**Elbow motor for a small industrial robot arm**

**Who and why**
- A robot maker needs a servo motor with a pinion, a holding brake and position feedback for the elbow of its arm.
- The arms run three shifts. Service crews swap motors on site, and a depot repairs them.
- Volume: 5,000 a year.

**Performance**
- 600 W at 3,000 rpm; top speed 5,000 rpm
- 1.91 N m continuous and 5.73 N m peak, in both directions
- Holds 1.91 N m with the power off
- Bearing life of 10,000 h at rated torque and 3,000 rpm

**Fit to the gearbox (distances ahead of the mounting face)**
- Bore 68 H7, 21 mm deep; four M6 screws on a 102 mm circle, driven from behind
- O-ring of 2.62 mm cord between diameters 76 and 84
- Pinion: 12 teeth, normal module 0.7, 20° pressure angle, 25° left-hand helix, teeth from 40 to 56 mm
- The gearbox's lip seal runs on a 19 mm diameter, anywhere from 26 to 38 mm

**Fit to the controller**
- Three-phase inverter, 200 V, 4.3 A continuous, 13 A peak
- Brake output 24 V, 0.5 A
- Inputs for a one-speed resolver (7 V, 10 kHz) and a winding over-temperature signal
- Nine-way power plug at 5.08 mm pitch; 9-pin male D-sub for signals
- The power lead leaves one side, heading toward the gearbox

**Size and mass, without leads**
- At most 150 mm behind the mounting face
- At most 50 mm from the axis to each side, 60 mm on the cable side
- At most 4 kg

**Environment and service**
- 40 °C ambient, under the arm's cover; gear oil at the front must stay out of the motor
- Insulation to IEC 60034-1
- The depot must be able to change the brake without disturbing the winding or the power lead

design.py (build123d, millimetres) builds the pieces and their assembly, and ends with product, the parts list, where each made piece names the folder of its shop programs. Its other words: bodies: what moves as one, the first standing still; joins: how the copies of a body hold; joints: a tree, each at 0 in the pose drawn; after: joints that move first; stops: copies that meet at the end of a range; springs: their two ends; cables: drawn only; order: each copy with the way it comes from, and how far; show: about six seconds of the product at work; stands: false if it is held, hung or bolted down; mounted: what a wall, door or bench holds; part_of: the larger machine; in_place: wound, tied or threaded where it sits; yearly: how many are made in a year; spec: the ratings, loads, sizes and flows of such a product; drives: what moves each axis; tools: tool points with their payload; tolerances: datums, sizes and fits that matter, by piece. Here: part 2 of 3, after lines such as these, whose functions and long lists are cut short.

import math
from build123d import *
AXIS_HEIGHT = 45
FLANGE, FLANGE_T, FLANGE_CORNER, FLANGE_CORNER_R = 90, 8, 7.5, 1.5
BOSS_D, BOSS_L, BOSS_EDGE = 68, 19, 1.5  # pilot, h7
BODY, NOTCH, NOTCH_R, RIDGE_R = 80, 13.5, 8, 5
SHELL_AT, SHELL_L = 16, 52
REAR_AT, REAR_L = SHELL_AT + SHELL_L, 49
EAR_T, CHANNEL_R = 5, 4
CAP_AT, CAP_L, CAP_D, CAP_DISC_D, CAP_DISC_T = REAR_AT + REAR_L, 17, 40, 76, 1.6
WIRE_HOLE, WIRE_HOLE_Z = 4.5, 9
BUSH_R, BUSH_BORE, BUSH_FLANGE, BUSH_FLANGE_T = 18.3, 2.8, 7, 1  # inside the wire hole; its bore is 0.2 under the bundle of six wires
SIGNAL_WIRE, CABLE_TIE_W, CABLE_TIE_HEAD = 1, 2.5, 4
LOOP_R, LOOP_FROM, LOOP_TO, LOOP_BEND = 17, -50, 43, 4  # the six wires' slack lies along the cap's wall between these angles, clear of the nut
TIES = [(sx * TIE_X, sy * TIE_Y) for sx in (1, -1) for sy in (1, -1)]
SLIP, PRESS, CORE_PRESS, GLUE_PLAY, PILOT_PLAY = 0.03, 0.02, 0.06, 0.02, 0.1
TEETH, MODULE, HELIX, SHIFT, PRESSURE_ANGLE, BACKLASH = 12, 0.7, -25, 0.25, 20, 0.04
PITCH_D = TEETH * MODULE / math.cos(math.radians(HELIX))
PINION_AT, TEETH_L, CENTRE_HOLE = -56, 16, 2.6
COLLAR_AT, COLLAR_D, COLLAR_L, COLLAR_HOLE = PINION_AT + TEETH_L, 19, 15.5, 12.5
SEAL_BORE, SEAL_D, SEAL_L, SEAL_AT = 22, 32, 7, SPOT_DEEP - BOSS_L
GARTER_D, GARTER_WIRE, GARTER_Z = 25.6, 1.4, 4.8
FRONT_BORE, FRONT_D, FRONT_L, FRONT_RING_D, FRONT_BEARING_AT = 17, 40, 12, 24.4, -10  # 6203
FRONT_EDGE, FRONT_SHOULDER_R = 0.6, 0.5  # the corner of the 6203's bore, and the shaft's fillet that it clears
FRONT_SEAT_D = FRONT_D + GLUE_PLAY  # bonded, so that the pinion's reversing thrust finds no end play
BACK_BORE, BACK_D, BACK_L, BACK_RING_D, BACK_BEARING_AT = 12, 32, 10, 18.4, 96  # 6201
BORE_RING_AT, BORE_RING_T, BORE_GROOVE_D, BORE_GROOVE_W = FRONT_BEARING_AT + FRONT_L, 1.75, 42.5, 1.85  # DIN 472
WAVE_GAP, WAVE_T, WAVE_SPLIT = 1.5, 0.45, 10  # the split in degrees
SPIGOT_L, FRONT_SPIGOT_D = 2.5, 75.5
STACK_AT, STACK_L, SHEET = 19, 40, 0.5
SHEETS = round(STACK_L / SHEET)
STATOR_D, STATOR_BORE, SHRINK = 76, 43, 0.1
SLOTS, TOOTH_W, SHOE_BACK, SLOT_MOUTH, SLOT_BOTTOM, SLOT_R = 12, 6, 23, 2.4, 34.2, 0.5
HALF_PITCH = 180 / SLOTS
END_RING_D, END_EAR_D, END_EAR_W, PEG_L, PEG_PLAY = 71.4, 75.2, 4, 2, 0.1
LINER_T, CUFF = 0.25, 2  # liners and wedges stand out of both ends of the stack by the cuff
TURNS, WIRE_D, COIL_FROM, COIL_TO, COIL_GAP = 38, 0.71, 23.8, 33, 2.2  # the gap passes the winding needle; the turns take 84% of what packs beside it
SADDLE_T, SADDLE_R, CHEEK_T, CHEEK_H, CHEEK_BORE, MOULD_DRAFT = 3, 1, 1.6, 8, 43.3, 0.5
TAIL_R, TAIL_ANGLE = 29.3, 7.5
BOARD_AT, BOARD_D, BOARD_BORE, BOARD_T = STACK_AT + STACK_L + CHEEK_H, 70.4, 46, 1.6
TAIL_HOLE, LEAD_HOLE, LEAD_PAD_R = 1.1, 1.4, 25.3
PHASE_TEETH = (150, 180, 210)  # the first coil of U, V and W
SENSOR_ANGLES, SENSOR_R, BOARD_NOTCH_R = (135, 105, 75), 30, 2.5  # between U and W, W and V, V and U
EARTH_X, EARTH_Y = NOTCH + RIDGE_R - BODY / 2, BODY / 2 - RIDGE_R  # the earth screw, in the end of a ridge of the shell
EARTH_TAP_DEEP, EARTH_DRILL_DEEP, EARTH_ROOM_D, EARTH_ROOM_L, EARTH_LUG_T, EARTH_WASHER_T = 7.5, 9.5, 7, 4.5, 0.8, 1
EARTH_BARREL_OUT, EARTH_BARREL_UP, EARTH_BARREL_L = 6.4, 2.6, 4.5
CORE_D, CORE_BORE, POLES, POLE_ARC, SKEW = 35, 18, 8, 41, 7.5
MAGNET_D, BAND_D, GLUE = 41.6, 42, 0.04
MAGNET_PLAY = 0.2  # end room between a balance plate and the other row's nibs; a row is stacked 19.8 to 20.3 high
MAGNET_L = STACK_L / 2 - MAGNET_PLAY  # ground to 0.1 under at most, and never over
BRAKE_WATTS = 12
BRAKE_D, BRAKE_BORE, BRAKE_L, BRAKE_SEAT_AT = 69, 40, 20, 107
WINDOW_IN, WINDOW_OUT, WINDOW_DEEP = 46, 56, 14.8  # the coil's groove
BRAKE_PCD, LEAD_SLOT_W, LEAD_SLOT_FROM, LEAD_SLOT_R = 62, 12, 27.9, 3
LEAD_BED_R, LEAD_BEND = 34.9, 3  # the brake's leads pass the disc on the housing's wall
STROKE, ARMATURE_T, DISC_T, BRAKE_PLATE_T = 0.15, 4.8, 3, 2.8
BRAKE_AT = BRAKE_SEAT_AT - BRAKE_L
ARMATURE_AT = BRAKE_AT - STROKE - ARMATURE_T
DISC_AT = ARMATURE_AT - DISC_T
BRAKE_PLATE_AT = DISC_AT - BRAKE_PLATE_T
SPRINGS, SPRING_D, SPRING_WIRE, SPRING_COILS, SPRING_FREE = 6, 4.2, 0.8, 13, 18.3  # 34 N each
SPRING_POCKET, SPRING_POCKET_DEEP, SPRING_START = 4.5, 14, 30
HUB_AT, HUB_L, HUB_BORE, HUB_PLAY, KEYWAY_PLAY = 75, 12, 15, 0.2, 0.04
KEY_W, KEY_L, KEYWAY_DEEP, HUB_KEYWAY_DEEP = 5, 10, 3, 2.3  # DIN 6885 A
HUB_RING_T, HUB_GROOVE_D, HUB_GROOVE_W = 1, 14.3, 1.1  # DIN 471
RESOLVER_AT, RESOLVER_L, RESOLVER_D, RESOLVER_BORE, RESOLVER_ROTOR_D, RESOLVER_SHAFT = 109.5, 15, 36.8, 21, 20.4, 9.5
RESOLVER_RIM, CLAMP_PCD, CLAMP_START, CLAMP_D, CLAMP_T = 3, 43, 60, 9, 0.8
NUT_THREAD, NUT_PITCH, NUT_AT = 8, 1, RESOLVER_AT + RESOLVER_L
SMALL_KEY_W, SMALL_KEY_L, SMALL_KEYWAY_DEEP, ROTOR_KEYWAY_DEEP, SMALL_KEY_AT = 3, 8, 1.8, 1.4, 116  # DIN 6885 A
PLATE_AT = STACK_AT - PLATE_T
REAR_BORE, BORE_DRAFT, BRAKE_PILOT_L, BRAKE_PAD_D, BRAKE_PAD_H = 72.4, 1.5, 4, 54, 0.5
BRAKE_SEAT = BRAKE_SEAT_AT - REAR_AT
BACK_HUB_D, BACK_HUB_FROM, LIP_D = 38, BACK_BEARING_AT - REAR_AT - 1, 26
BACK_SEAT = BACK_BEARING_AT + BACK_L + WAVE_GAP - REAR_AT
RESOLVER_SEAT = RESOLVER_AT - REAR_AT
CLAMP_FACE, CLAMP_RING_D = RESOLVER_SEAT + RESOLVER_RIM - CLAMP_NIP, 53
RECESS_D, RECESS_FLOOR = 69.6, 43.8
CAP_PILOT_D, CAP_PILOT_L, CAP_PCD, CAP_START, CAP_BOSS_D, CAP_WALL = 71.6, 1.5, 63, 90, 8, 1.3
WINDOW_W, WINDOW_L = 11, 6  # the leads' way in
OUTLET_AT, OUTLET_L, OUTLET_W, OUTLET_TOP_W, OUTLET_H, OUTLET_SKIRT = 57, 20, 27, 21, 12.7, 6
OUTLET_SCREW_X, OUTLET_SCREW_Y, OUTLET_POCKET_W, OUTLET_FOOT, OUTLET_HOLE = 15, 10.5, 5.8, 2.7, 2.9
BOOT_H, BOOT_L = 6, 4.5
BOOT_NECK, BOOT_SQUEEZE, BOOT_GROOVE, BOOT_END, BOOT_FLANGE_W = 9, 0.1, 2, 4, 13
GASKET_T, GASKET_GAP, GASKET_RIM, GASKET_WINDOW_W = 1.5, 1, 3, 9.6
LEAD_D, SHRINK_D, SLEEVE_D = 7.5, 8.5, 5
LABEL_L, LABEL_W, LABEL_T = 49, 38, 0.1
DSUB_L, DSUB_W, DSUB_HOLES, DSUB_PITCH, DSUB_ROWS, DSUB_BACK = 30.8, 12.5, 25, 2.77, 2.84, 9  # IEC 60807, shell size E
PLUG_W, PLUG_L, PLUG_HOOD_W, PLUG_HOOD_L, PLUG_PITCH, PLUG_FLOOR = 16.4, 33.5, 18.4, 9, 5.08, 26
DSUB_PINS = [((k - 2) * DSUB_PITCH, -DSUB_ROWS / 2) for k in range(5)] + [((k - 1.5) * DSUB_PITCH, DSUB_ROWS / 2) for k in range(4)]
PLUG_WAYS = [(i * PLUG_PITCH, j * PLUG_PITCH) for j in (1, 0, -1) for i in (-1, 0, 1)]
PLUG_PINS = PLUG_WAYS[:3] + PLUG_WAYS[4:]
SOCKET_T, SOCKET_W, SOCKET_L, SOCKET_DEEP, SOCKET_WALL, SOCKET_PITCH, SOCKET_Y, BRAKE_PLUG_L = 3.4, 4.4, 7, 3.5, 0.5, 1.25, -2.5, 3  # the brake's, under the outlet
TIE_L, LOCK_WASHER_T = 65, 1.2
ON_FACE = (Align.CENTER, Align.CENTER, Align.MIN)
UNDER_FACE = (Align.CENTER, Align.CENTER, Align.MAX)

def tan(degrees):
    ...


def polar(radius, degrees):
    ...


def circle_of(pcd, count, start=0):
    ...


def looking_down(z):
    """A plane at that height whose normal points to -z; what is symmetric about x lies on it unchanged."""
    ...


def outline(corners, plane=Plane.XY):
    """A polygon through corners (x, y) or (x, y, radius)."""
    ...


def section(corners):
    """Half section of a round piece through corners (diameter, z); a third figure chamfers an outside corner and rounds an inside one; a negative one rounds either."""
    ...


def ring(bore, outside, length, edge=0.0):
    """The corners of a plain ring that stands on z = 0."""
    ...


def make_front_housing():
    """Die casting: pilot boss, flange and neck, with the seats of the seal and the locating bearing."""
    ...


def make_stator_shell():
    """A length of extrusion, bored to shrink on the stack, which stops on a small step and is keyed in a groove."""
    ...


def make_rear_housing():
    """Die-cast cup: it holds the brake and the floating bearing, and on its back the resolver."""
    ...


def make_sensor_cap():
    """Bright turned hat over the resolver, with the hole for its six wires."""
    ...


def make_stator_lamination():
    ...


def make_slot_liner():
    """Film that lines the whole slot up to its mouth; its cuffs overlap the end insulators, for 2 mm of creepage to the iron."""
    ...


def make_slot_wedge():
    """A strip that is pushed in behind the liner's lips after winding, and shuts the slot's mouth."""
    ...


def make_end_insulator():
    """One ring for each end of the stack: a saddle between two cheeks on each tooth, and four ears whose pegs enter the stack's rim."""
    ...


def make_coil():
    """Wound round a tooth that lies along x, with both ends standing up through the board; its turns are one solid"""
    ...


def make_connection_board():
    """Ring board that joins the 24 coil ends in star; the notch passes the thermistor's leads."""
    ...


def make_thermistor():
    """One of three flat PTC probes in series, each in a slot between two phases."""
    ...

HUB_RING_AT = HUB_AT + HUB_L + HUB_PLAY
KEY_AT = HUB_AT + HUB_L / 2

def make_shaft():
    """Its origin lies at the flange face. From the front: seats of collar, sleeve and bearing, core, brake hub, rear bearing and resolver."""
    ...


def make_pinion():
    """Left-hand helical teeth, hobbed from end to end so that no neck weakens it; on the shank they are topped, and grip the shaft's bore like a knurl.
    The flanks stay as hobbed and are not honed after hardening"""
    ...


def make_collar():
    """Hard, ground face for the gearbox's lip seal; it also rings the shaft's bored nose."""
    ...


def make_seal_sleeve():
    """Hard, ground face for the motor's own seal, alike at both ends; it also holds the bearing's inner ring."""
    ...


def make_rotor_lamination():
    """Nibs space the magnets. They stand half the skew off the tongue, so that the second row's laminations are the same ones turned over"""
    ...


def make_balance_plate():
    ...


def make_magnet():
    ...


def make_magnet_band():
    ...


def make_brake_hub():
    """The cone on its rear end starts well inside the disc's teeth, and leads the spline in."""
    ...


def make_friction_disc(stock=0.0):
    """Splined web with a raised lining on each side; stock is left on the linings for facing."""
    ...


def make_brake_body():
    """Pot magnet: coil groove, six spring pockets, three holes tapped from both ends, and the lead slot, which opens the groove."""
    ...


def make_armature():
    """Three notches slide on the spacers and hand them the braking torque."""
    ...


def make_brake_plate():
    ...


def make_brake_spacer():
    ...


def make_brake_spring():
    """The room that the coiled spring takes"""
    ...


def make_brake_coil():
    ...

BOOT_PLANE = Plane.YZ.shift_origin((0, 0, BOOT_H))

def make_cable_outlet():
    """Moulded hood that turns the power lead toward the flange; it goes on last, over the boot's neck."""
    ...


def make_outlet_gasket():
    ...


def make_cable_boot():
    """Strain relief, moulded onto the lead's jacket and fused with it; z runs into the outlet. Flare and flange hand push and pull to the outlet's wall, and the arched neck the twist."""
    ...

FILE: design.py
# ======== Bought parts

def make_ring(bore, outside, length, edge=0.0):
    """A bearing ring or a washer, without balls or split"""
    with BuildPart() as part:
        revolve(section(ring(bore, outside, length, edge)), Axis.Z)
    return part.part


BUSH_D = WIRE_HOLE - 2 * GLUE_PLAY


def make_wire_bush():
    """Bonded in the cap's hole, whose whole depth it lines; its flange bears on the inside of the cap, and a tie squeezes its tail on the wires"""
    top, tail = CAP_D / 2 - BUSH_R, -BUSH_FLANGE_T - CABLE_TIE_W
    with BuildPart() as part:
        revolve(section([(BUSH_BORE, tail), (BUSH_D, tail), (BUSH_D, -BUSH_FLANGE_T), (BUSH_FLANGE, -BUSH_FLANGE_T), (BUSH_FLANGE, 0), (BUSH_D, 0), (BUSH_D, top, 0.1),
                         (BUSH_BORE, top, -0.4)]), Axis.Z)
    return part.part


def make_cable_tie():
    """Drawn tight on the bush's tail, it takes a pull off the resolver's winding"""
    with BuildPart() as part:
        with BuildSketch():
            Circle(BUSH_D / 2 + 0.8)
            with Locations((BUSH_D / 2, 0)):
                Rectangle(CABLE_TIE_HEAD - 1, CABLE_TIE_HEAD, align=(Align.MIN, Align.CENTER))
            Circle(BUSH_D / 2 - 0.15, mode=Mode.SUBTRACT)
        extrude(amount=-CABLE_TIE_W)
    return part.part


def make_seal_case():
    with BuildPart() as part:
        revolve(section([(SEAL_D - 3.6, 0), (SEAL_D, 0, 0.3), (SEAL_D, SEAL_L, 0.3), (SEAL_D - 1.4, SEAL_L), (SEAL_D - 1.4, 0.7), (SEAL_D - 3.6, 0.7)]), Axis.Z)
    return part.part


def make_seal_spring():
    """The garter spring as a plain ring"""
    with BuildPart() as part:
        with Locations((0, 0, GARTER_Z)):
            Torus(GARTER_D / 2, GARTER_WIRE / 2)
    return part.part


def make_seal_lip():
    """Its open side, which faces the oil, is +z."""
    with BuildPart() as part:
        revolve(section([(SEAL_BORE + 0.6, 0.2), (SEAL_D - 3.6, 0.2), (SEAL_D - 3.6, 0.7), (SEAL_D - 1.4, 0.7), (SEAL_D - 1.4, 1.8), (SEAL_BORE + 3.6, 1.8),
                         (SEAL_BORE + 3.6, SEAL_L - 1), (SEAL_BORE + 1.6, SEAL_L - 1), (SEAL_BORE, SEAL_L - 2), (SEAL_BORE, SEAL_L - 2.4), (SEAL_BORE + 1.6, 2)]), Axis.Z)
        add(make_seal_spring(), mode=Mode.SUBTRACT)
    return part.part


def make_bore_ring():
    """Retaining ring DIN 472, as it sits in its groove."""
    with BuildPart() as part:
        with BuildSketch():
            Circle(BORE_GROOVE_D / 2)
            with Locations((0, 0.8)):
                Circle(BORE_GROOVE_D / 2 - 3.1, mode=Mode.SUBTRACT)
            with PolarLocations(17.3, 2, 74, 64):
                Circle(2.6)
                Circle(1.25, mode=Mode.SUBTRACT)
            Rectangle(5, BORE_GROOVE_D, align=(Align.CENTER, Align.MIN), mode=Mode.SUBTRACT)
        extrude(amount=BORE_RING_T)
    return part.part


def make_hub_ring():
    """Retaining ring DIN 471, as it sits in its groove."""
    with BuildPart() as part:
        with BuildSketch():
            with Locations((0, 0.4)):
                Circle(HUB_GROOVE_D / 2 + 1.8)
            with PolarLocations(9.1, 2, 255, 60):
                Circle(1.7)
                Circle(0.85, mode=Mode.SUBTRACT)
            Circle(HUB_GROOVE_D / 2, mode=Mode.SUBTRACT)
            Rectangle(1.6, HUB_GROOVE_D, align=(Align.CENTER, Align.MAX), mode=Mode.SUBTRACT)
        extrude(amount=HUB_RING_T)
    return part.part


def make_key(length, width):
    with BuildPart() as part:
        with BuildSketch(Plane.ZX):
            SlotOverall(length, width)
        extrude(amount=width)
    return part.part


def make_wave_washer():
    """Three waves, drawn a tenth into the bearing and the housing that they press apart; it is split, and springs out against the bore, which keeps it there."""
    swing = (WAVE_GAP - WAVE_T) / 2 + 0.1
    rims = [Edge.make_spline([Vector(*polar(d / 2, a), (WAVE_GAP - WAVE_T) / 2 + swing * math.cos(math.radians(3 * a))) for a in range(WAVE_SPLIT // 2, 360, WAVE_SPLIT // 2)])
            for d in (LIP_D + 1, BACK_D + 2 * PRESS)]
    with BuildPart() as part:
        add(Solid.extrude(Face.make_surface_from_curves(*rims), (0, 0, WAVE_T)))
    return part.part


def make_resolver_rotor():
    """A keyed sleeve, without its windings"""
    with BuildPart() as part:
        revolve(section(ring(RESOLVER_SHAFT, RESOLVER_ROTOR_D, RESOLVER_L, 0.3)), Axis.Z)
        Box(SMALL_KEY_W + GLUE_PLAY, RESOLVER_SHAFT / 2 + ROTOR_KEYWAY_DEEP, RESOLVER_L, align=(Align.CENTER, Align.MIN, Align.MIN), mode=Mode.SUBTRACT)
    return part.part


def make_resolver_stator():
    """Case with a clamp groove, and the winding head that the leads leave."""
    with BuildPart() as part:
        revolve(section([(RESOLVER_BORE, 0), (RESOLVER_D, 0, 0.4), (RESOLVER_D, RESOLVER_RIM), (RESOLVER_D - 3.4, RESOLVER_RIM), (RESOLVER_D - 3.4, RESOLVER_RIM + 1.6),
                         (RESOLVER_D, RESOLVER_RIM + 1.6), (RESOLVER_D, RESOLVER_L - 3, 0.4), (27, RESOLVER_L - 3), (27, RESOLVER_L, 1), (RESOLVER_BORE, RESOLVER_L)]), Axis.Z)
    return part.part


def make_nut():
    with BuildPart() as part:
        with BuildSketch():
            RegularPolygon(6.5, 6, major_radius=False)
        extrude(amount=4)
        revolve(section([(NUT_THREAD, 0), (13, 0), (15.2, 0.8), (15.2, 3.2), (13, 4), (NUT_THREAD, 4)]), Axis.Z, mode=Mode.INTERSECT)
    return part.part


def make_screw(d, length, head, key=0.0):
    """head: the corners of its half section; key: across the flats of its socket, or none for a cross recess."""
    top = head[0][1]
    with BuildPart() as part:
        revolve(section([(0, top), *head, (d, -length, 0.12 * d), (0, -length)]), Axis.Z)
        with BuildSketch(looking_down(top)):
            if key:
                RegularPolygon(key / 2, 6, major_radius=False)
            else:
                Rectangle(d * 1.1, d * 0.26)
                Rectangle(d * 0.26, d * 1.1)
        extrude(amount=0.55 * (top - head[-1][1]), mode=Mode.SUBTRACT)
    return part.part


def make_cap_screw(d, length):
    head_d, key = {3: (5.5, 2.5), 4: (7, 3)}[d]
    return make_screw(d, length, [(head_d, d, d / 10), (head_d, 0), (d, 0)], key)


def make_button_screw(length):
    return make_screw(3, length, [(2.6, 1.65), (4.2, 1.2), (5.2, 0.66), (5.7, 0.25), (5.7, 0), (3, 0)], 2)


def make_countersunk_screw(length):
    return make_screw(3, length, [(6.72, 0), (3, -1.86)], 2)


def make_pan_screw(length):
    return make_screw(2.5, length, [(2.9, 2.1), (4.2, 1.65), (5, 0.9), (5, 0), (2.5, 0)])


def make_earth_lug():
    """Flag ring terminal: its tongue lies along -x and is bent up to a barrel that lies across it."""
    with BuildPart() as part:
        with BuildSketch():
            Circle(2.8)
            Rectangle(EARTH_BARREL_OUT - 1, 2.6, align=(Align.MAX, Align.CENTER))
            Circle(1.6, mode=Mode.SUBTRACT)
        extrude(amount=EARTH_LUG_T)
        with Locations((1 - EARTH_BARREL_OUT, 0, 0)):
            Box(EARTH_LUG_T, 2.6, EARTH_BARREL_UP + 0.5, align=(Align.MIN, Align.CENTER, Align.MIN))
        with Locations((-EARTH_BARREL_OUT, 0, EARTH_BARREL_UP)):
            Cylinder(1.3, EARTH_BARREL_L, rotation=(90, 0, 0))
    return part.part


def brake_plug_nose():
    """One corner is cut, so that the plug goes in one way only."""
    x, y = SOCKET_T / 2 - SOCKET_WALL, SOCKET_W / 2 - SOCKET_WALL
    return outline([(-x, -y), (x, -y), (x, y - 0.7), (x - 0.7, y), (-x, y)])


def make_brake_socket():
    """On the brake's own leads; its mouth is at z = 0, and its contacts are left out"""
    with BuildPart() as part:
        Box(SOCKET_T, SOCKET_W, SOCKET_L, align=UNDER_FACE)
        extrude(brake_plug_nose(), SOCKET_DEEP, dir=(0, 0, -1), mode=Mode.SUBTRACT)
    return part.part


def make_brake_plug():
    """On the power lead's yellow cores"""
    with BuildPart() as part:
        Box(SOCKET_T - SOCKET_WALL, SOCKET_W - SOCKET_WALL, BRAKE_PLUG_L, align=ON_FACE)
        extrude(brake_plug_nose(), SOCKET_DEEP, dir=(0, 0, -1))
    return part.part


def make_rating_label():
    with BuildPart() as part:
        with BuildSketch():
            RectangleRounded(LABEL_L, LABEL_W, 1)
        extrude(amount=LABEL_T)
    return part.part


def d_corners(length, width, radius):
    """The D of a D-sub: its sides lean 10 degrees."""
    lean = width * tan(10) / 2
    return [(-length / 2 - lean, -width / 2, radius), (length / 2 + lean, -width / 2, radius), (length / 2 - lean, width / 2, radius), (-length / 2 + lean, width / 2, radius)]


def make_signal_plug_shell():
    """Tinned steel shell of the 9-pin D-sub; it mates toward +z."""
    with BuildPart() as part:
        with BuildSketch():
            RectangleRounded(DSUB_L, DSUB_W, 1)
            with GridLocations(DSUB_HOLES, 0, 2, 1):
                Circle(1.52, mode=Mode.SUBTRACT)
        extrude(amount=-0.8)
        extrude(outline(d_corners(17.4, 9.2, 2.8)), 6, dir=(0, 0, 1))
        extrude(outline(d_corners(19, 10.7, 2.8)), 4.4, dir=(0, 0, -1))
        extrude(outline(d_corners(16.5, 8.3, 2.4)), 10, dir=(0, 0, 1), both=True, mode=Mode.SUBTRACT)
        with Locations([(x, side * 5.4, 3.4) for x in (-4, 0, 4) for side in (1, -1)]):  # grounding dimples
            Sphere(1.1, mode=Mode.SUBTRACT)
    return part.part


def make_signal_plug_insert():
    with BuildPart() as part:
        extrude(outline(d_corners(16.5, 8.3, 2.4)), 4.4, dir=(0, 0, -1))
        extrude(outline(d_corners(16, 8.3, 1), Plane.XY.offset(-4.4)), DSUB_BACK - 4.4, dir=(0, 0, -1))
        with Locations(DSUB_PINS):
            Cylinder(0.5, DSUB_BACK, align=UNDER_FACE, mode=Mode.SUBTRACT)
    return part.part


def make_contact(d, length):
    """A crimp contact as a plain pin"""
    with BuildPart() as part:
        Cylinder(d / 2, length, align=ON_FACE)
        fillet(part.edges().filter_by(GeomType.CIRCLE).sort_by(Axis.Z)[-1], 0.4 * d)
    return part.part


def make_power_plug():
    """Nine-way housing with a hood and two latch arms; it mates toward +z."""
    half = PLUG_W / 2
    with BuildPart() as part:
        Box(PLUG_W, PLUG_W, PLUG_L - PLUG_HOOD_L, align=ON_FACE)
        with Locations((0, 0, PLUG_L - PLUG_HOOD_L)):
            Box(PLUG_HOOD_W, PLUG_W, PLUG_HOOD_L, align=ON_FACE)
        with Locations((0, 0, PLUG_FLOOR)):
            Box(PLUG_HOOD_W - 3, PLUG_W - 2.4, PLUG_L, align=ON_FACE, mode=Mode.SUBTRACT)
            Box(10.4, PLUG_W, PLUG_L, align=ON_FACE, mode=Mode.SUBTRACT)
        with Locations([(0, side * half, 0) for side in (1, -1)]):  # channels that the arms lie in
            Box(10.4, 2, PLUG_FLOOR, align=ON_FACE, mode=Mode.SUBTRACT)
        with GridLocations(PLUG_W - 1, PLUG_W - 1, 2, 2):  # lugs for a strain relief
            Box(2, 2, 2, align=ON_FACE)
        for side in (1, -1):
            arm = [(-1, 14), (0.5, 14), (0.5, 9), (1.8, 9), (1.8, 21), (0.6, PLUG_L - 2), (0.6, PLUG_L), (-1.6, PLUG_L - 1.6), (-1.6, PLUG_L - 2.8), (-0.6, PLUG_L - 2.8), (-0.2, 18), (-1, 18)]
            extrude(outline([(side * (half + y), z) for y, z in arm], Plane.YZ), 1.9, both=True)
            pad = [(0.5, 14), (0.5, 4), (2.8, 4), (2.8, 5.5), (2, 5.5), (2, 7.5), (2.8, 7.5), (2.8, 9), (2.2, 14)]
            extrude(outline([(side * (half + y), z) for y, z in pad], Plane.YZ), 3.4, both=True)
        with Locations(PLUG_WAYS):
            Cylinder(0.8, PLUG_FLOOR, align=ON_FACE, mode=Mode.SUBTRACT)
            Cylinder(1.7, 4, align=ON_FACE, mode=Mode.SUBTRACT)
    return part.part


# ======== Places

MOTOR = Location(Plane((0, 0, AXIS_HEIGHT), x_dir=(0, 1, 0), z_dir=(1, 0, 0)))
FLIP = Rot(180, 0, 0)
OUTLET = Location(Plane((OUTLET_AT, -BODY / 2 - GASKET_GAP, AXIS_HEIGHT), x_dir=(1, 0, 0), z_dir=(0, -1, 0)))
SIGNAL_PLUG = Location(Plane((54.5, -76.6, 15.6), x_dir=(0.06, 0, -1), z_dir=(-0.83, -0.55, -0.05)))
POWER_PLUG = Location(Plane((144, -22.8, 11.2), x_dir=(0.30, -0.65, -0.69), z_dir=(0.92, 0, 0.40)))


def at(station, x=0.0, y=0.0, turn=0.0):
    """A place on or beside the motor's axis."""
    return MOTOR * Pos(x, y, station) * Rot(0, 0, turn)


def spot(place, x=0.0, y=0.0, z=0.0):
    return (place * Pos(x, y, z)).position


def way(place, z=1):
    return spot(place, z=z) - spot(place)


SEAL = at(SEAL_AT + SEAL_L) * FLIP
BUSH = at(CAP_AT + WIRE_HOLE_Z, 0, BUSH_R) * Rot(-90, 0, 0)
EARTH = at(REAR_AT, EARTH_X, EARTH_Y, math.degrees(math.atan2(EARTH_Y, EARTH_X)))
BRAKE_SOCKET = OUTLET * Pos(REAR_AT + WINDOW_L - SOCKET_T / 2 - OUTLET_AT, SOCKET_Y, -GASKET_GAP)
ROW_L, POLE_PITCH = STACK_L / 2, 360 / POLES
MAGNET_TURNS = [k * POLE_PITCH + (POLE_PITCH - POLE_ARC) / 2 + side * SKEW / 2 for side in (1, -1) for k in range(POLES)]


if __name__ == "__main__":
    stator_lamination, rotor_lamination = make_stator_lamination(), make_rotor_lamination()
    end_insulator, slot_liner, slot_wedge = make_end_insulator(), make_slot_liner(), make_slot_wedge()
    coil, thermistor, magnet = make_coil(), make_thermistor(), make_magnet()
    balance_plate, brake_spacer, brake_spring = make_balance_plate(), make_brake_spacer(), make_brake_spring()
    tie_screw, lock_washer, clamp_washer = make_cap_screw(4, TIE_L), make_ring(4.1, 7, LOCK_WASHER_T), make_ring(3.2, CLAMP_D, CLAMP_T)
    plate_screw, brake_screw, clamp_screw = make_button_screw(16), make_cap_screw(3, 10), make_button_screw(5)
    cap_screw, outlet_screw = make_countersunk_screw(8), make_pan_screw(8)
    signal_pin, power_pin = make_contact(1, DSUB_BACK + 5), make_contact(1.6, PLUG_L - 5)
    teeth, posts = [k * 2 * HALF_PITCH for k in range(SLOTS)], circle_of(BRAKE_PCD, 3)
    clamps = circle_of(CLAMP_PCD, 3, CLAMP_START)

    assembly = Compound(children=[
        at(0) * make_front_housing(),  # Front housing-1
        at(SHELL_AT) * make_stator_shell(),  # Stator shell-1
        at(REAR_AT) * make_rear_housing(),  # Rear housing-1
        at(CAP_AT) * make_sensor_cap(),  # Sensor cap-1
        BUSH * make_wire_bush(),  # Wire bush-1
        BUSH * Pos(0, 0, -BUSH_FLANGE_T) * Rot(0, 0, -90) * make_cable_tie(),  # Cable tie-1
        *[at(REAR_AT + EAR_T, x, y) * lock_washer for x, y in TIES],  # Lock washer
        *[at(REAR_AT + EAR_T + LOCK_WASHER_T, x, y) * tie_screw for x, y in TIES],  # Tie screw
        *[at(CAP_AT + CAP_DISC_T - 0.09, x, y) * cap_screw for x, y in circle_of(CAP_PCD, 3, CAP_START)],  # Cap screw, thread lock
        Location(Plane((SHELL_AT + SHELL_L / 2 - 0.5, BODY / 2, AXIS_HEIGHT), x_dir=(1, 0, 0), z_dir=(0, 1, 0))) * make_rating_label(),  # Rating label-1
        *[at(STACK_AT + k * SHEET) * stator_lamination for k in range(SHEETS)],  # Stator lamination
        at(STACK_AT) * FLIP * end_insulator,  # End insulator-1
        at(STACK_AT + STACK_L) * end_insulator,  # End insulator-2
        *[at(STACK_AT - CUFF, turn=a + HALF_PITCH) * slot_liner for a in teeth],  # Slot liner
        *[at(STACK_AT, turn=a) * coil for a in teeth],  # Stator coil
        *[at(STACK_AT + STACK_L + CUFF, turn=a + HALF_PITCH) * Pos(SHOE_BACK + LINER_T, 0) * Rot(0, 90, 0) * slot_wedge for a in teeth],  # Slot wedge
        *[at(STACK_AT + STACK_L + 1, *polar(SENSOR_R, a), a) * thermistor for a in SENSOR_ANGLES],  # Thermistor
        at(BOARD_AT) * make_connection_board(),  # Connection board-1
        at(0) * make_shaft(),  # Shaft-1
        at(PINION_AT) * make_pinion(),  # Pinion-1
        at(COLLAR_AT) * make_collar(),  # Collar-1
        at(-BOSS_L) * make_seal_sleeve(),  # Seal sleeve-1
        SEAL * make_seal_case(),  # Shaft seal case-1
        SEAL * make_seal_lip(),  # Shaft seal lip-1
        SEAL * make_seal_spring(),  # Shaft seal spring-1
        at(FRONT_BEARING_AT) * make_ring(FRONT_BORE, FRONT_RING_D, FRONT_L, FRONT_EDGE),  # Front bearing inner ring-1
        at(FRONT_BEARING_AT) * make_ring(FRONT_RING_D + 0.1, FRONT_D, FRONT_L, 0.4),  # Front bearing outer ring-1
        at(BORE_RING_AT) * make_bore_ring(),  # Bearing retaining ring-1
        *[at(station) * balance_plate for station in (PLATE_AT, STACK_AT + STACK_L)],  # Balance plate
        *[at(STACK_AT + k * SHEET) * rotor_lamination for k in range(SHEETS // 2)],  # Rotor lamination
        *[at(STACK_AT + ROW_L + (k + 1) * SHEET) * Rot(0, 180, 0) * rotor_lamination for k in range(SHEETS // 2)],  # Rotor lamination
        *[at(STACK_AT + k // POLES * ROW_L + MAGNET_PLAY / 2, turn=turn) * magnet for k, turn in enumerate(MAGNET_TURNS)],  # Rotor magnet
        at(STACK_AT) * make_magnet_band(),  # Magnet band-1
        at(KEY_AT, 0, HUB_BORE / 2 - KEYWAY_DEEP) * make_key(KEY_L, KEY_W),  # Hub key-1
        at(HUB_AT) * make_brake_hub(),  # Brake hub-1
        at(HUB_RING_AT) * make_hub_ring(),  # Hub retaining ring-1
        at(BACK_BEARING_AT) * make_ring(BACK_BORE, BACK_RING_D, BACK_L, 0.4),  # Rear bearing inner ring-1
        at(BACK_BEARING_AT) * make_ring(BACK_RING_D + 0.1, BACK_D, BACK_L, 0.4),  # Rear bearing outer ring-1
        at(BACK_BEARING_AT + BACK_L) * make_wave_washer(),  # Wave washer-1
        at(BRAKE_AT) * make_brake_body(),  # Brake body-1
        at(BRAKE_AT + 0.8) * make_brake_coil(),  # Brake coil-1
        *[at(BRAKE_AT - STROKE, x, y) * brake_spring for x, y in circle_of(BRAKE_PCD, SPRINGS, SPRING_START)],  # Brake spring
        at(ARMATURE_AT) * make_armature(),  # Brake armature-1
        at(DISC_AT) * make_friction_disc(),  # Friction disc-1
        *[at(DISC_AT, x, y) * brake_spacer for x, y in posts],  # Brake spacer
        at(BRAKE_PLATE_AT) * make_brake_plate(),  # Brake plate-1
        *[at(BRAKE_PLATE_AT, x, y) * FLIP * plate_screw for x, y in posts],  # Brake plate screw, thread lock
        *[at(REAR_AT + RECESS_FLOOR, x, y) * brake_screw for x, y in posts],  # Brake screw, thread lock
        BRAKE_SOCKET * make_brake_socket(),  # Brake socket-1
        BRAKE_SOCKET * make_brake_plug(),  # Brake plug-1
        EARTH * make_earth_lug(),  # Earth lug-1
        EARTH * Pos(0, 0, EARTH_LUG_T) * make_ring(3.1, 5.6, EARTH_WASHER_T),  # Earth lock washer-1
        EARTH * Pos(0, 0, EARTH_LUG_T + EARTH_WASHER_T) * make_button_screw(8),  # Earth screw-1
        at(RESOLVER_AT) * make_resolver_stator(),  # Resolver stator-1
        at(SMALL_KEY_AT, 0, RESOLVER_SHAFT / 2 - SMALL_KEYWAY_DEEP) * make_key(SMALL_KEY_L, SMALL_KEY_W),  # Resolver key-1
        at(RESOLVER_AT) * make_resolver_rotor(),  # Resolver rotor-1
        at(NUT_AT) * make_nut(),  # Resolver nut, thread lock-1
        *[at(RESOLVER_AT + RESOLVER_RIM, x, y) * clamp_washer for x, y in clamps],  # Resolver clamp washer
        *[at(RESOLVER_AT + RESOLVER_RIM + CLAMP_T, x, y) * clamp_screw for x, y in clamps],  # Resolver clamp screw, thread lock
        OUTLET * Pos(0, 0, -GASKET_GAP) * make_outlet_gasket(),  # Outlet gasket-1
        OUTLET * make_cable_outlet(),  # Cable outlet-1
        OUTLET * Location(BOOT_PLANE) * make_cable_boot(),  # Cable boot-1
        *[OUTLET * Pos(OUTLET_SCREW_X, side * OUTLET_SCREW_Y, OUTLET_FOOT) * Rot(0, 0, 30) * outlet_screw for side in (1, -1)],  # Outlet screw, thread lock
        POWER_PLUG * make_power_plug(),  # Power plug-1
        *[POWER_PLUG * Pos(x, y, 4) * power_pin for x, y in PLUG_PINS],  # Power plug pin
        SIGNAL_PLUG * make_signal_plug_shell(),  # Signal plug shell-1
        SIGNAL_PLUG * make_signal_plug_insert(),  # Signal plug insert-1
        *[SIGNAL_PLUG * Pos(x, y, -DSUB_BACK) * signal_pin for x, y in DSUB_PINS],  # Signal plug pin
    ])


# ======== Leads

def lead(d, colour, points, start=None, end=None):
    """A cable on the frame through those points; start and end: its direction there."""
    points = [Vector(p) for p in points]
    steps = [(b - a).normalized() for a, b in zip(points, points[1:])]
    ways = [Vector(start) if start else steps[0], *(a + b for a, b in zip(steps, steps[1:])), Vector(end) if end else steps[-1]]
    return {"d": d, "finish": colour, "through": [["frame", [round(v, 2) for v in p], [round(v, 3) for v in w.normalized()]] for p, w in zip(points, ways)]}


def inside(station, radius, angle):
    """A point in the motor, by its station and its place round the axis."""
    return spot(at(station), *polar(radius, angle))


REARWARD, FORWARD, INWARD, UP = (1, 0, 0), (-1, 0, 0), (0, 1, 0), (0, 0, 1)
JACKET_END = spot(OUTLET, BOOT_END + 0.5, 0, BOOT_H)
POWER_WAY = [JACKET_END, spot(OUTLET, -4, 0, BOOT_H), (33.5, -50.5, 48), (22, -53.5, 45.5), (13.5, -54, 37), (10.3, -51.5, 24.5), (14, -47, 14),
             (27.5, -39.5, 5.5), (42, -35.5, 5.5), (64, -33, 8.5), (84.5, -32, 9.5)]
SHRINK_END = Vector(111.5, -32, 12)
SLEEVE_START, SLEEVE_END = Vector(133.5, -36, 77), Vector(66.5, -70, 15.5)


PAD_AT = BOARD_AT + BOARD_T
RED, WHITE, BLACK, GREEN, YELLOW, BLUE, ORANGE = (f"{c} plastic" for c in ("#d8231c", "#eeeeee", "#151515", "#12803a", "#e0c020", "#1560c0", "#e09020"))


def power_core(d, colour, pin, angle, inner, end):
    """One core of the power lead. angle: its place in the jacket; inner: its way on from there."""
    dy, dz = polar(2.4, angle)
    outward = [SHRINK_END + (0, dy, dz), SHRINK_END + (16, 4.5 + dy, dz - 2.5), spot(POWER_PLUG, *PLUG_PINS[pin], 0), spot(POWER_PLUG, *PLUG_PINS[pin], 4)]
    return [lead(d, colour, [JACKET_END + (0, dy, dz), *inner], REARWARD, end), lead(d, colour, outward, REARWARD, way(POWER_PLUG))]


def in_window(along, height):
    """A core's lane through the housing's window."""
    return [Vector(REAR_AT + along, -y, AXIS_HEIGHT + height) for y in (BODY / 2, REAR_BORE / 2)]


def to_pad(tooth):
    angle = tooth - TAIL_ANGLE
    return [inside(PAD_AT + 4.2, LEAD_PAD_R + 3, angle + (178 - angle) * 0.35), inside(PAD_AT, LEAD_PAD_R, angle)]


def on_probe(k, side):
    """Where a lead leaves a probe, and where it passes over the end insulator's rim."""
    return [inside(STACK_AT + STACK_L + 1, SENSOR_R + 1 - side, SENSOR_ANGLES[k]), inside(BOARD_AT - 3 + side * 1.1, END_RING_D / 2 - 1.2, SENSOR_ANGLES[k])]


def behind_cheeks(angle, station):
    return inside(station, COIL_TO + CHEEK_T + 0.8, angle)

def to_thermistor(last):
    """Over the board and through its notch, to the first probe or on to the last."""
    radius = 33.4 + 1.1 * last
    over = [inside(PAD_AT + 1.2, radius, 160), inside(PAD_AT + 1.2, radius, 145), inside(PAD_AT - 0.8, radius + 0.2, SENSOR_ANGLES[0])]
    if not last:
        return [*over, on_probe(0, 1)[0]]
    return [*over, *(behind_cheeks(angle, BOARD_AT - 1) for angle in (126, 114, 100, 86)), *on_probe(2, 1)[::-1]]


def probe_link(k):
    """From one probe to the next, behind the cheek between them."""
    middle = behind_cheeks((SENSOR_ANGLES[k] + SENSOR_ANGLES[k + 1]) / 2, BOARD_AT - 3)
    return lead(0.6, YELLOW, [*on_probe(k, k), middle, *on_probe(k + 1, 0)[::-1]], REARWARD, FORWARD)


def to_brake_plug(side):
    y = side * SOCKET_PITCH / 2
    return [spot(BRAKE_SOCKET, -4.5, y + 0.6, BRAKE_PLUG_L + 6.6), spot(BRAKE_SOCKET, 0, y, BRAKE_PLUG_L + 2), spot(BRAKE_SOCKET, 0, y, BRAKE_PLUG_L)]


def brake_lead(side):
    """From the socket back to the housing's wall, along it past the turning disc, and through the brake's slot to its coil."""
    start = spot(BRAKE_SOCKET, 0, side * SOCKET_PITCH / 2, -SOCKET_L)
    turn = [start + (LEAD_BEND, 0) + polar(LEAD_BEND, angle) for angle in (135, 90, 45)]
    on_wall, off_wall = (Vector(station, LEAD_BEND - LEAD_BED_R, start.Z) for station in (ARMATURE_AT, BRAKE_AT))
    bed = [*(on_wall + polar(LEAD_BEND, angle) for angle in (225, 255, 270)), *(off_wall + polar(LEAD_BEND, angle) for angle in (270, 285, 300))]
    return lead(1, YELLOW, [start, *turn, *bed, Vector(BRAKE_AT + 10, 0.2 - WINDOW_OUT / 2, start.Z)], INWARD, (1, 1, 0))


def signal_core(colour, k):
    """One resolver wire: from the winding, in a slack loop along the cap's wall, through the bush into the sleeve, and from the sleeve to its contact."""
    u, v = polar(SIGNAL_WIRE, 60 * k)
    hole, along = spot(at(CAP_AT + WIRE_HOLE_Z), u, CAP_D / 2) + (v, 0, 0), (SLEEVE_END - SLEEVE_START).normalized()
    start, level = inside(RESOLVER_AT + RESOLVER_L - 3, 15.9 + u, LOOP_FROM - 3.6 * v), at(CAP_AT + WIRE_HOLE_Z + v)
    off_wall, into_bush = level * Pos(polar(LOOP_R - LOOP_BEND, LOOP_TO)), level * Pos(LOOP_BEND, BUSH_R - BUSH_FLANGE_T - CABLE_TIE_W)
    loop = [*(spot(level, *polar(LOOP_R + u, angle)) for angle in range(LOOP_FROM + 18, LOOP_TO, 25)),
            *(spot(off_wall, *polar(LOOP_BEND + u, LOOP_TO + angle)) for angle in (0, 45, 90)),
            *(spot(into_bush, *polar(LOOP_BEND - u, angle)) for angle in (270, 225, 180))]
    mouth = Vector(v, 0, u)
    out = [start, *loop, hole + (0, 0, 0.6), hole + (0, -4, 3.8 + 0.7 * u), Vector(128.5, -14, 73.5) + mouth, Vector(132.5, -26, 78) + mouth, SLEEVE_START + mouth]
    inner = lead(SIGNAL_WIRE, colour, out, REARWARD, along)
    inner["through"][len(loop)][2] = inner["through"][len(loop) + 1][2] = list(UP)
    pin = DSUB_PINS[(0, 5, 1, 6, 2, 7)[k]]
    return [inner, lead(SIGNAL_WIRE, colour, [SLEEVE_END + mouth, spot(SIGNAL_PLUG, *pin, -DSUB_BACK)], along, way(SIGNAL_PLUG))]


EARTH_BARREL = spot(EARTH, -EARTH_BARREL_OUT, EARTH_BARREL_L / 2, EARTH_BARREL_UP)
POWER_CORES = [
    power_core(1.6, WHITE, 1, 95, [*in_window(3.2, 2.3), inside(PAD_AT + 3.4, 30.5, 170), *to_pad(PHASE_TEETH[0])], FORWARD),
    power_core(1.6, BLACK, 4, 335, [*in_window(1.7, 0.4), *to_pad(PHASE_TEETH[1])], FORWARD),
    power_core(1.6, RED, 2, 280, [*in_window(3.9, 0.6), inside(PAD_AT + 5.5, 29, 181), *to_pad(PHASE_TEETH[2])], FORWARD),
    power_core(1.6, GREEN, 3, 145, [*in_window(4.8, 3.8), inside(PAD_AT + 4.4, 34.3, 158), inside(PAD_AT + 3.4, 34.6, 140), EARTH_BARREL], spot(EARTH, y=-1) - spot(EARTH)),
    power_core(1, YELLOW, 7, 230, to_brake_plug(-1), INWARD),
    power_core(1, YELLOW, 6, 190, to_brake_plug(1), INWARD),
    power_core(1, BLUE, 0, 20, [*in_window(1.2, 3), *to_thermistor(False)], FORWARD),
    power_core(1, BLUE, 5, 55, [*in_window(1.2, 4.2), *to_thermistor(True)], FORWARD),
]


def copies(name, count, first=1):
    return [f"{name}-{k}" for k in range(first, first + count)]


def made(material, finish, name):
    return name, {"folder": name.lower().replace(" ", "_"), "material": material, "finish": finish}


def bought(name, what, finish, material, grams, **more):
    return name, {"bought": what, "finish": finish, "material": material, "grams": grams, **more}


RESOLVER = "brushless resolver size 15, one speed, 7 V 10 kHz"
SHAFT_SEAL = "rotary shaft seal DIN 3760 B 22x32x7 FKM"
DSUB = "D-sub DE-9 male crimp plug, 5 A"
PLUG = "9-way latching crimp plug, 5.08 pitch, 250 V 13 A"
STATOR_SHEETS, ROTOR_SHEETS = copies("Stator lamination", SHEETS), copies("Rotor lamination", SHEETS)
COILS, LINERS, MAGNETS = copies("Stator coil", SLOTS), copies("Slot liner", SLOTS), copies("Rotor magnet", 2 * POLES)
WEDGES, PROBES, SEAL_PARTS = copies("Slot wedge", SLOTS), copies("Thermistor", len(SENSOR_ANGLES)), ["Shaft seal case-1", "Shaft seal lip-1", "Shaft seal spring-1"]
RATED_TORQUE, PEAK_TORQUE = 1.91, 5.73
MESH, TOOTH_FORCE = [PINION_AT + TEETH_L / 2, 0, AXIS_HEIGHT], PEAK_TORQUE * 2000 / PITCH_D
LAND_AT = math.pi * PITCH_D / tan(-HELIX) * 5 / TEETH  # where the fifth tooth's land crosses the shank's x axis
AXIS = {"at": [0, 0, AXIS_HEIGHT], "axis": [1, 0, 0]}


def fit(d, z, size, **more):
    """A toleranced seat about a piece's axis."""
    return {"at": [d / 2, 0, z], "size": size, "ra": 0.8, **more}


def shoulder(d, z, within=0.03):
    """A toleranced shoulder or face."""
    return {"at": [d / 2, 0, z], "place": within}


def put(names, come_from, travel):
    return {"put": [names] if isinstance(names, str) else names, "from": list(come_from), "travel": travel}


product = {
    "name": "Robot elbow servo motor with helical pinion",
    "yearly": 5000,
    "part_of": "industrial robot arm",
    "stands": False,
    "mounted": ["Front housing-1"],
    "pieces": dict([
        made("aluminium A380", "aluminium", "Front housing"),
        made("aluminium 6063-T6", "#232122 gloss paint", "Stator shell"),
        made("aluminium A380", "aluminium", "Rear housing"),
        made("aluminium 6061-T6", "polished aluminium", "Sensor cap"),
        made("electrical steel M400-50A", "steel", "Stator lamination"),
        made("PET", "#e8e0c8 plastic", "Slot liner"),  # for class F the film is faced with aramid paper
        made("PET", "#e8e0c8 plastic", "Slot wedge"),  # likewise
        made("PBT-GF30 V0", "#e9e6dc plastic", "End insulator"),
        made("FR4", "green plastic", "Connection board"),
        made("steel C45", "steel", "Shaft"),
        made("case-hardening steel 16MnCr5", "steel", "Pinion"),
        made("case-hardening steel 16MnCr5", "steel", "Collar"),
        made("case-hardening steel 16MnCr5", "steel", "Seal sleeve"),
        made("electrical steel M400-50A", "steel", "Rotor lamination"),
        made("brass C360", "brass", "Balance plate"),
        made("sintered steel", "steel", "Brake hub"),
        made("bakelite", "#5a4632 plastic", "Friction disc"),  # a moulded brake lining on phenolic resin, with a friction of 0.35 or more on steel
        made("mild steel S235", "zinc steel", "Brake body"),
        made("mild steel S235", "blackened steel", "Brake armature"),
        made("mild steel S235", "blackened steel", "Brake plate"),
        made("stainless steel 303", "stainless steel", "Brake spacer"),
        made("spring steel", "steel", "Brake spring"),
        made("PBT-GF30 V0", "#2b2a2c plastic", "Cable outlet"),
        made("TPU", "#34363b rubber", "Cable boot"),
        made("foam", "black foam", "Outlet gasket"),  # closed-cell NBR, squeezed by a third
        bought("Stator coil", f"enamelled copper wire {WIRE_D} mm class F, {TURNS} turns", "copper", "copper", 15),  # only the wire is bought; it is wound on the tooth
        bought("Thermistor", "triple PTC winding thermistor DIN 44082, 145 C", "#c8a040 plastic", "ceramic", 0.2),
        bought("Rotor magnet", f"NdFeB N42SH arc magnet R{MAGNET_D / 2:g} x R{CORE_D / 2:g} x {MAGNET_L:g}, {POLE_ARC} degrees", "nickel", "neodymium", 6.7),
        bought("Magnet band", "resin-bonded glass banding tape 0.2 mm", "#c9c08a plastic", "glass fibre", 2),
        bought("Brake coil", f"potted brake coil 24 V {BRAKE_WATTS} W, for 3.7 N m", "copper", "copper", 60),
        bought("Resolver stator", RESOLVER, "steel", "steel", 62),
        bought("Resolver rotor", RESOLVER, "steel", "steel", 26),
        bought("Shaft seal case", SHAFT_SEAL, "steel", "steel", 5),
        bought("Shaft seal lip", SHAFT_SEAL, "black rubber", "rubber FKM", 2),
        bought("Shaft seal spring", SHAFT_SEAL, "stainless steel", "stainless steel", 0.3),
        # both bearings are 2Z, greased for life, with C3 clearance for their tight seats and the warm shaft
        ("Front bearing inner ring", {"bought": "BEARING 6203"}),
        ("Front bearing outer ring", {"bought": "BEARING 6203"}),
        ("Rear bearing inner ring", {"bought": "BEARING 6201"}),
        ("Rear bearing outer ring", {"bought": "BEARING 6201"}),
        bought("Bearing retaining ring", "retaining ring DIN 472 40x1.75", "blackened steel", "spring steel", 5, flexible=True),
        bought("Hub retaining ring", "retaining ring DIN 471 15x1", "blackened steel", "spring steel", 0.7, flexible=True),
        bought("Wave washer", "split wave washer that clings in a 32 mm bore, free height 3, 60 N", "blackened steel", "spring steel", 0.8, flexible=True),
        bought("Hub key", "parallel key DIN 6885 A 5x5x10", "steel", "steel C45", 1.8),
        bought("Resolver key", "parallel key DIN 6885 A 3x3x8", "steel", "steel C45", 0.5),
        ("Tie screw", {"bought": f"ISO4762 M4x{TIE_L}", "finish": "nickel"}),
        bought("Lock washer", "spring lock washer DIN 7980 4", "nickel", "spring steel", 0.2),
        bought("Earth lock washer", "spring lock washer DIN 7980 3", "zinc steel", "spring steel", 0.1),
        ("Cap screw, thread lock", {"bought": "ISO10642 M3x8"}),
        ("Brake screw, thread lock", {"bought": "ISO4762 M3x10"}),
        ("Brake plate screw, thread lock", {"bought": "ISO7380 M3x16"}),
        ("Earth screw", {"bought": "ISO7380 M3x8"}),
        ("Resolver clamp screw, thread lock", {"bought": "ISO7380 M3x5"}),
        bought("Resolver clamp washer", "large washer ISO 7093 3", "zinc steel", "steel", 0.3),
        ("Resolver nut, thread lock", {"bought": "ISO4035 M8x1"}),
        ("Outlet screw, thread lock", {"bought": "ISO7045 M2.5x8", "finish": "nickel"}),
        bought("Earth lug", "crimp flag ring terminal M3", "tin", "copper", 0.4),
        bought("Brake socket", "2-way keyed crimp socket, 1.25 pitch, 50 V 1 A", "#e9e6dc plastic", "PA6", 0.1),
        bought("Brake plug", "2-way keyed crimp plug, 1.25 pitch, 50 V 1 A", "#e9e6dc plastic", "PA6", 0.1),
        bought("Cable tie", "cable tie 2.5 x 100, heat-stabilised", "black plastic", "PA6", 0.1),
        bought("Wire bush", "sleeved grommet 2.8 x 4.5", "black rubber", "rubber CR", 0.1),
        bought("Rating label", "self-adhesive polyester label 49 x 38", "white plastic", "PET", 0.3),
        bought("Power plug", PLUG, "#242427 plastic", "PA6", 7),
        bought("Power plug pin", PLUG, "gold", "brass", 0.5),
        bought("Signal plug shell", DSUB, "nickel", "steel", 4),
        bought("Signal plug insert", DSUB, "black plastic", "PBT-GF30", 1.5),
        bought("Signal plug pin", DSUB, "gold", "brass", 0.1),
    ]),
    "bodies": {
        "frame": ["Front housing-1"],
        # the friction disc turns with the rotor, but floats along its spline within the brake's stroke
        "rotor": ["Shaft-1", "Pinion-1", "Collar-1", "Seal sleeve-1", "Front bearing inner ring-1", "Rear bearing inner ring-1", *copies("Balance plate", 2), *ROTOR_SHEETS, *MAGNETS,
                  "Magnet band-1", "Hub key-1", "Brake hub-1", "Hub retaining ring-1", "Friction disc-1", "Resolver key-1", "Resolver rotor-1", "Resolver nut, thread lock-1"],
        "armature": ["Brake armature-1"],
    },
    "joins": [
        # the laminations are bonded by their baking varnish, and the wound stator is dipped in resin
        *[[a, b, "glue"] for sheets in (STATOR_SHEETS, ROTOR_SHEETS) for a, b in zip(sheets, sheets[1:])],
        *[[sheet, "Stator shell-1", "press"] for sheet in STATOR_SHEETS],  # shrunk on hot, with retaining compound
        *[[sheet, "Shaft-1", "press"] for sheet in ROTOR_SHEETS],
        ["End insulator-1", STATOR_SHEETS[0], "glue"],
        ["End insulator-2", STATOR_SHEETS[-1], "glue"],
        *[[name, liner, "glue"] for names in (COILS, WEDGES) for name, liner in zip(names, LINERS)],
        *[[name, insulator, "tie"] for insulator in copies("End insulator", 2) for name in COILS],
        *[[name, "Connection board-1", "solder"] for name in COILS],
        *[[name, COILS[int(angle / 2 / HALF_PITCH)], "glue"] for name, angle in zip(PROBES, SENSOR_ANGLES)],
        *[[name, ROTOR_SHEETS[SHEETS // 4 + k // POLES * SHEETS // 2], "glue"] for k, name in enumerate(MAGNETS)],
        *[[name, "Magnet band-1", "glue"] for name in MAGNETS],
        *[[name, "Shaft-1", "press"] for name in ("Pinion-1", "Collar-1", "Seal sleeve-1", "Front bearing inner ring-1", "Rear bearing inner ring-1", *copies("Balance plate", 2))],
        # retaining compound fills the play of these two keyed seats
        ["Brake hub-1", "Shaft-1", "glue"],
        ["Resolver rotor-1", "Shaft-1", "glue"],
        ["Shaft seal case-1", "Front housing-1", "press"],
        ["Wave washer-1", "Rear housing-1", "press"],
        ["Front bearing outer ring-1", "Front housing-1", "glue"],
        ["Bearing retaining ring-1", "Front housing-1", "snap"],
        ["Hub retaining ring-1", "Shaft-1", "snap"],
        ["Brake coil-1", "Brake body-1", "glue"],
        ["Brake socket-1", "Rear housing-1", "glue"],
        ["Brake plug-1", "Brake socket-1", "press"],
        ["Wire bush-1", "Sensor cap-1", "glue"],
        ["Cable tie-1", "Wire bush-1", "tie"],
        ["Rating label-1", "Stator shell-1", "glue"],
    ],
    "joints": [
        {"name": "shaft", "type": "hinge", "on": "frame", "moves": "rotor", **AXIS, "after": {"brake": STROKE}},
        # the springs shut the brake, and its coil pulls it open
        {"name": "brake", "type": "slide", "on": "frame", "moves": "armature", "at": [ARMATURE_AT, 0, AXIS_HEIGHT], "axis": [1, 0, 0], "range": [0, STROKE]},
    ],
    "stops": [{"joint": "brake", "at": 0, "between": ["Brake armature-1", "Friction disc-1"]}, {"joint": "brake", "at": STROKE, "between": ["Brake armature-1", "Brake body-1"]}],
    "springs": [{"copy": f"Brake spring-{k + 1}", "from": ["armature", list(spot(at(BRAKE_AT - STROKE, x, y)))], "to": ["frame", list(spot(at(BRAKE_AT + SPRING_POCKET_DEEP, x, y)))]}
                for k, (x, y) in enumerate(circle_of(BRAKE_PCD, SPRINGS, SPRING_START))],
    "drives": [
        {"joint": "shaft", "by": [STATOR_SHEETS[SHEETS // 2], "Magnet band-1"], "rated": RATED_TORQUE, "peak": PEAK_TORQUE, "speed": 30000, "brake": True},
    ],
    "tools": [{"on": "Pinion-1", "at": MESH, "payload_kg": 0}],  # a motor has no tool and no payload; this is where the pinion meshes
    # Supply, all from the robot's controller, which has the fuses and the overcurrent trip, and whose stop circuit cuts the first two:
    #   inverter, 3 x 200 V, 4.3 A rated and 13 A peak: power plug, red, white and black cores, connection board, coils; the green core earths the stator shell, and through its bare ends both housings
    #   brake output, 24 V 0.5 A: power plug, yellow cores, brake plug and socket under the outlet, brake coil
    #   thermistor input, 5 V 1 mA: power plug, blue cores, three probes in series
    #   resolver board, 7 V 10 kHz 50 mA out, sine and cosine in: D-sub, three pairs in the white sleeve, resolver
    "cables": [
        lead(LEAD_D, "#2c2d31 rubber", POWER_WAY, FORWARD),
        lead(SHRINK_D, "#262626 plastic", [POWER_WAY[-1], (99, -32, 11), SHRINK_END]),
        *[wire for core in POWER_CORES for wire in core],
        probe_link(0), probe_link(1), brake_lead(-1), brake_lead(1),
        lead(SLEEVE_D, "#e6e6d8 plastic", [SLEEVE_START, (102, -53, 48), SLEEVE_END]),
        *[wire for k, colour in enumerate((YELLOW, BLUE, WHITE, RED, BLACK, ORANGE)) for wire in signal_core(colour, k)],
    ],
    # The power lead comes finished, with its boot and both plugs. It is wired to the stator alone, so the rear end goes on and comes off without it. The steps leave the wires out
    "order": [
        {"group": "stator", "steps": [
            {"put": [STATOR_SHEETS[0]]},
            *[put(sheet, REARWARD, 5) for sheet in STATOR_SHEETS[1:]],
            put("End insulator-1", FORWARD, 10), put("End insulator-2", REARWARD, 10), put(LINERS, REARWARD, 55),
            {"put": COILS, "in_place": "wound"},
            put(WEDGES, REARWARD, 55), put(PROBES, REARWARD, 20), put("Connection board-1", REARWARD, 10), put("Stator shell-1", FORWARD, 60),
            # the gasket is slipped over the lead's cores; phases and thermistor are soldered, and the earth is screwed down
            put("Earth lug-1", REARWARD, 10), put("Earth lock washer-1", REARWARD, 10), put("Earth screw-1", REARWARD, 15)]},
        {"group": "rotor", "steps": [
            {"put": ["Shaft-1"]}, put("Balance plate-1", REARWARD, 120),
            *[put(sheet, REARWARD, 120) for sheet in ROTOR_SHEETS],
            put("Balance plate-2", REARWARD, 80),
            *[put(name, (0, *(round(v, 3) for v in polar(1, turn + POLE_ARC / 2))), 10) for name, turn in zip(MAGNETS, MAGNET_TURNS)],
            {"put": ["Magnet band-1"], "in_place": "wound"},
            put("Hub key-1", UP, 20), put("Brake hub-1", REARWARD, 60), put("Hub retaining ring-1", REARWARD, 50),
            # once the rotor is cured and balanced, the bearing is pressed on by its inner ring, with the bare shaft's front shoulder on a tube anvil
            put(["Rear bearing inner ring-1", "Rear bearing outer ring-1"], REARWARD, 40)]},
        # a mandrel centres the disc while the plate is screwed down; from then on the springs keep it there
        {"group": "brake", "steps": [
            {"put": ["Brake body-1"]}, put("Brake coil-1", FORWARD, 20), put(copies("Brake spring", SPRINGS), FORWARD, 20), put("Brake armature-1", FORWARD, 10),
            put(copies("Brake spacer", 3), FORWARD, 15), put("Friction disc-1", FORWARD, 10), put("Brake plate-1", FORWARD, 10), put(copies("Brake plate screw, thread lock", 3), FORWARD, 20)]},
        # last, a nozzle in the brake's slot beds its two leads on the housing's wall in neutral silicone, clear of disc and armature; their slack lies behind, in the body's slot
        {"group": "rear end", "steps": [
            {"put": ["Rear housing-1"]}, put("Wave washer-1", FORWARD, 50), put("@brake", FORWARD, 50), put(copies("Brake screw, thread lock", 3), REARWARD, 20),
            put("Brake socket-1", FORWARD, 15)]},
        {"group": "front end", "steps": [
            {"put": ["Front housing-1"]}, put(["Front bearing inner ring-1", "Front bearing outer ring-1"], REARWARD, 35), put("Bearing retaining ring-1", REARWARD, 25)]},
        # the rotor stands nose up in a tube anvil, on the resolver's shoulder, and all that follows is pressed down onto it, so that no force crosses a bearing
        {"put": ["@rotor"]},
        # a tube drives the front bearing by its inner ring, through the empty seal seat; a ring under the housing's joint face takes the seal's force
        put("@front end", FORWARD, 60), put("Seal sleeve-1", FORWARD, 30), put(SEAL_PARTS, FORWARD, 30),
        # collar and pinion are pressed with retaining compound
        put("Collar-1", FORWARD, 20), put("Pinion-1", FORWARD, 25),
        # a fixture holds the shaft between its centres and leads the shell on rods in the tie screws' holes, so that the magnets cannot snatch the stack; its bore passes rear bearing and hub
        put("@stator", REARWARD, 125),
        # on the same rods, with the brake shut: the bearing enters its seat first, the shaft is turned until the spline drops in, and the window slides over the lead's cores
        put("@rear end", REARWARD, 70), put(copies("Lock washer", 4), REARWARD, 50), put(copies("Tie screw", 4), REARWARD, 115),
        put("Brake plug-1", (0, -1, 0), 10), put("Outlet gasket-1", (0, -1, 0), 15), put("Cable boot-1", (0, -1, 0), 15), put("Cable outlet-1", (0, -1, 0), 15),
        put(copies("Outlet screw, thread lock", 2), (0, -1, 0), 20),
        put(["Power plug-1", *copies("Power plug pin", len(PLUG_PINS))], UP, 30),
        {"put": ["Resolver key-1"], "path": [[0, 0, 4], [25, 0, 0]]},
        put(["Resolver rotor-1", "Resolver stator-1"], REARWARD, 25), put("Resolver nut, thread lock-1", REARWARD, 10),
        *[{"put": [name], "path": [[0, *outward], [25, 0, 0]]} for name, outward in zip(copies("Resolver clamp washer", 3), circle_of(4, 3, CLAMP_START))],
        # phasing: with the brake open, direct current from U to V and W locks the rotor; the resolver's stator is turned until its sine is zero, and these screws are tightened
        put(copies("Resolver clamp screw, thread lock", 3), REARWARD, 25),
        # the resolver's wires are drawn through the bush, tied and sealed with silicone, which also beds their bend on the cap's wall; the cap is turned as it goes on, and lays their slack along that wall
        # their plug is crimped on last
        {"group": "cap", "steps": [{"put": ["Sensor cap-1"]}, {"put": ["Wire bush-1"], "path": [[0, 0, -5], [-20, 0, 0]]}, {"put": ["Cable tie-1"], "in_place": "tied"}]},
        put("@cap", REARWARD, 20), put(copies("Cap screw, thread lock", 3), REARWARD, 25),
        put(["Signal plug shell-1", "Signal plug insert-1", *copies("Signal plug pin", len(DSUB_PINS))], UP, 30),
        put("Rating label-1", INWARD, 10),
    ],
    "show": [{"move": {"brake": STROKE}, "seconds": 0.5}, {"move": {"shaft": 1080}, "seconds": 3}, {"move": {"shaft": 0}, "seconds": 2}, {"move": {"brake": 0}, "seconds": 0.5}],
    "tolerances": {
        # the lengths of both housings, the shell and the shaft keep the resolver's rotor within 0.25 of its stator, and set the wave washer's room
        "Front housing": {"general": "ISO 2768-mK", "datums": [[BODY / 2 - 1, 0, SHELL_AT], [(FRONT_SPIGOT_D - SLIP) / 2, 0, SHELL_AT + 1]], "features": [
            fit(FRONT_SPIGOT_D - SLIP, SHELL_AT + 1, "h7"), fit(FRONT_SEAT_D, FRONT_BEARING_AT + FRONT_L / 2, "JS7", position=0.02),
            fit(BOSS_D, -BOSS_L / 2, "h7", position=0.03), fit(SEAL_D, SEAL_AT + SEAL_L / 2, "H8"), shoulder(FRONT_D - 2, FRONT_BEARING_AT), shoulder(FLANGE - 3, 0, 0.05)]},
        "Stator shell": {"general": "ISO 2768-mK", "datums": [[BODY / 2 - 1, 0, 0], [STATOR_D / 2, 0, SHELL_L / 2]], "features": [
            fit(FRONT_SPIGOT_D, 1.5, "H7", position=0.03), fit(STATOR_D, SHELL_L / 2, "JS6"), shoulder(BODY - 1.5, SHELL_L)]},
        "Rear housing": {"general": "ISO 2768-mK", "datums": [[BODY / 2 - 1, 0, 0], [(STATOR_D - SLIP) / 2, 0, -1]], "features": [
            fit(STATOR_D - SLIP, -1, "h7"), fit(BACK_D, BACK_SEAT - BACK_L / 2, "H7", position=0.03), fit(RESOLVER_D + SLIP, RESOLVER_SEAT + 1, "H7", position=0.03),
            fit(BRAKE_D, BRAKE_SEAT - 2, "H9", ra=1.6), fit(CAP_PILOT_D, REAR_L - CAP_PILOT_L / 2, "H9", ra=1.6),
            shoulder(BACK_D - 3, BACK_SEAT, 0.05), shoulder(RESOLVER_D - 3, RESOLVER_SEAT), shoulder(CLAMP_RING_D - 3, CLAMP_FACE, 0.05)]},
        "Sensor cap": {"general": "ISO 2768-mK", "datums": [[CAP_PCD / 2, 0, -CAP_PILOT_L]], "features": [fit(CAP_PILOT_D - PILOT_PLAY, -CAP_PILOT_L / 2, "h9", ra=1.6)]},
        "Brake body": {"general": "ISO 2768-mK", "datums": [[0, BRAKE_PCD / 2, BRAKE_L]], "features": [fit(BRAKE_D - PILOT_PLAY, BRAKE_L - 2, "h9", ra=1.6)]},
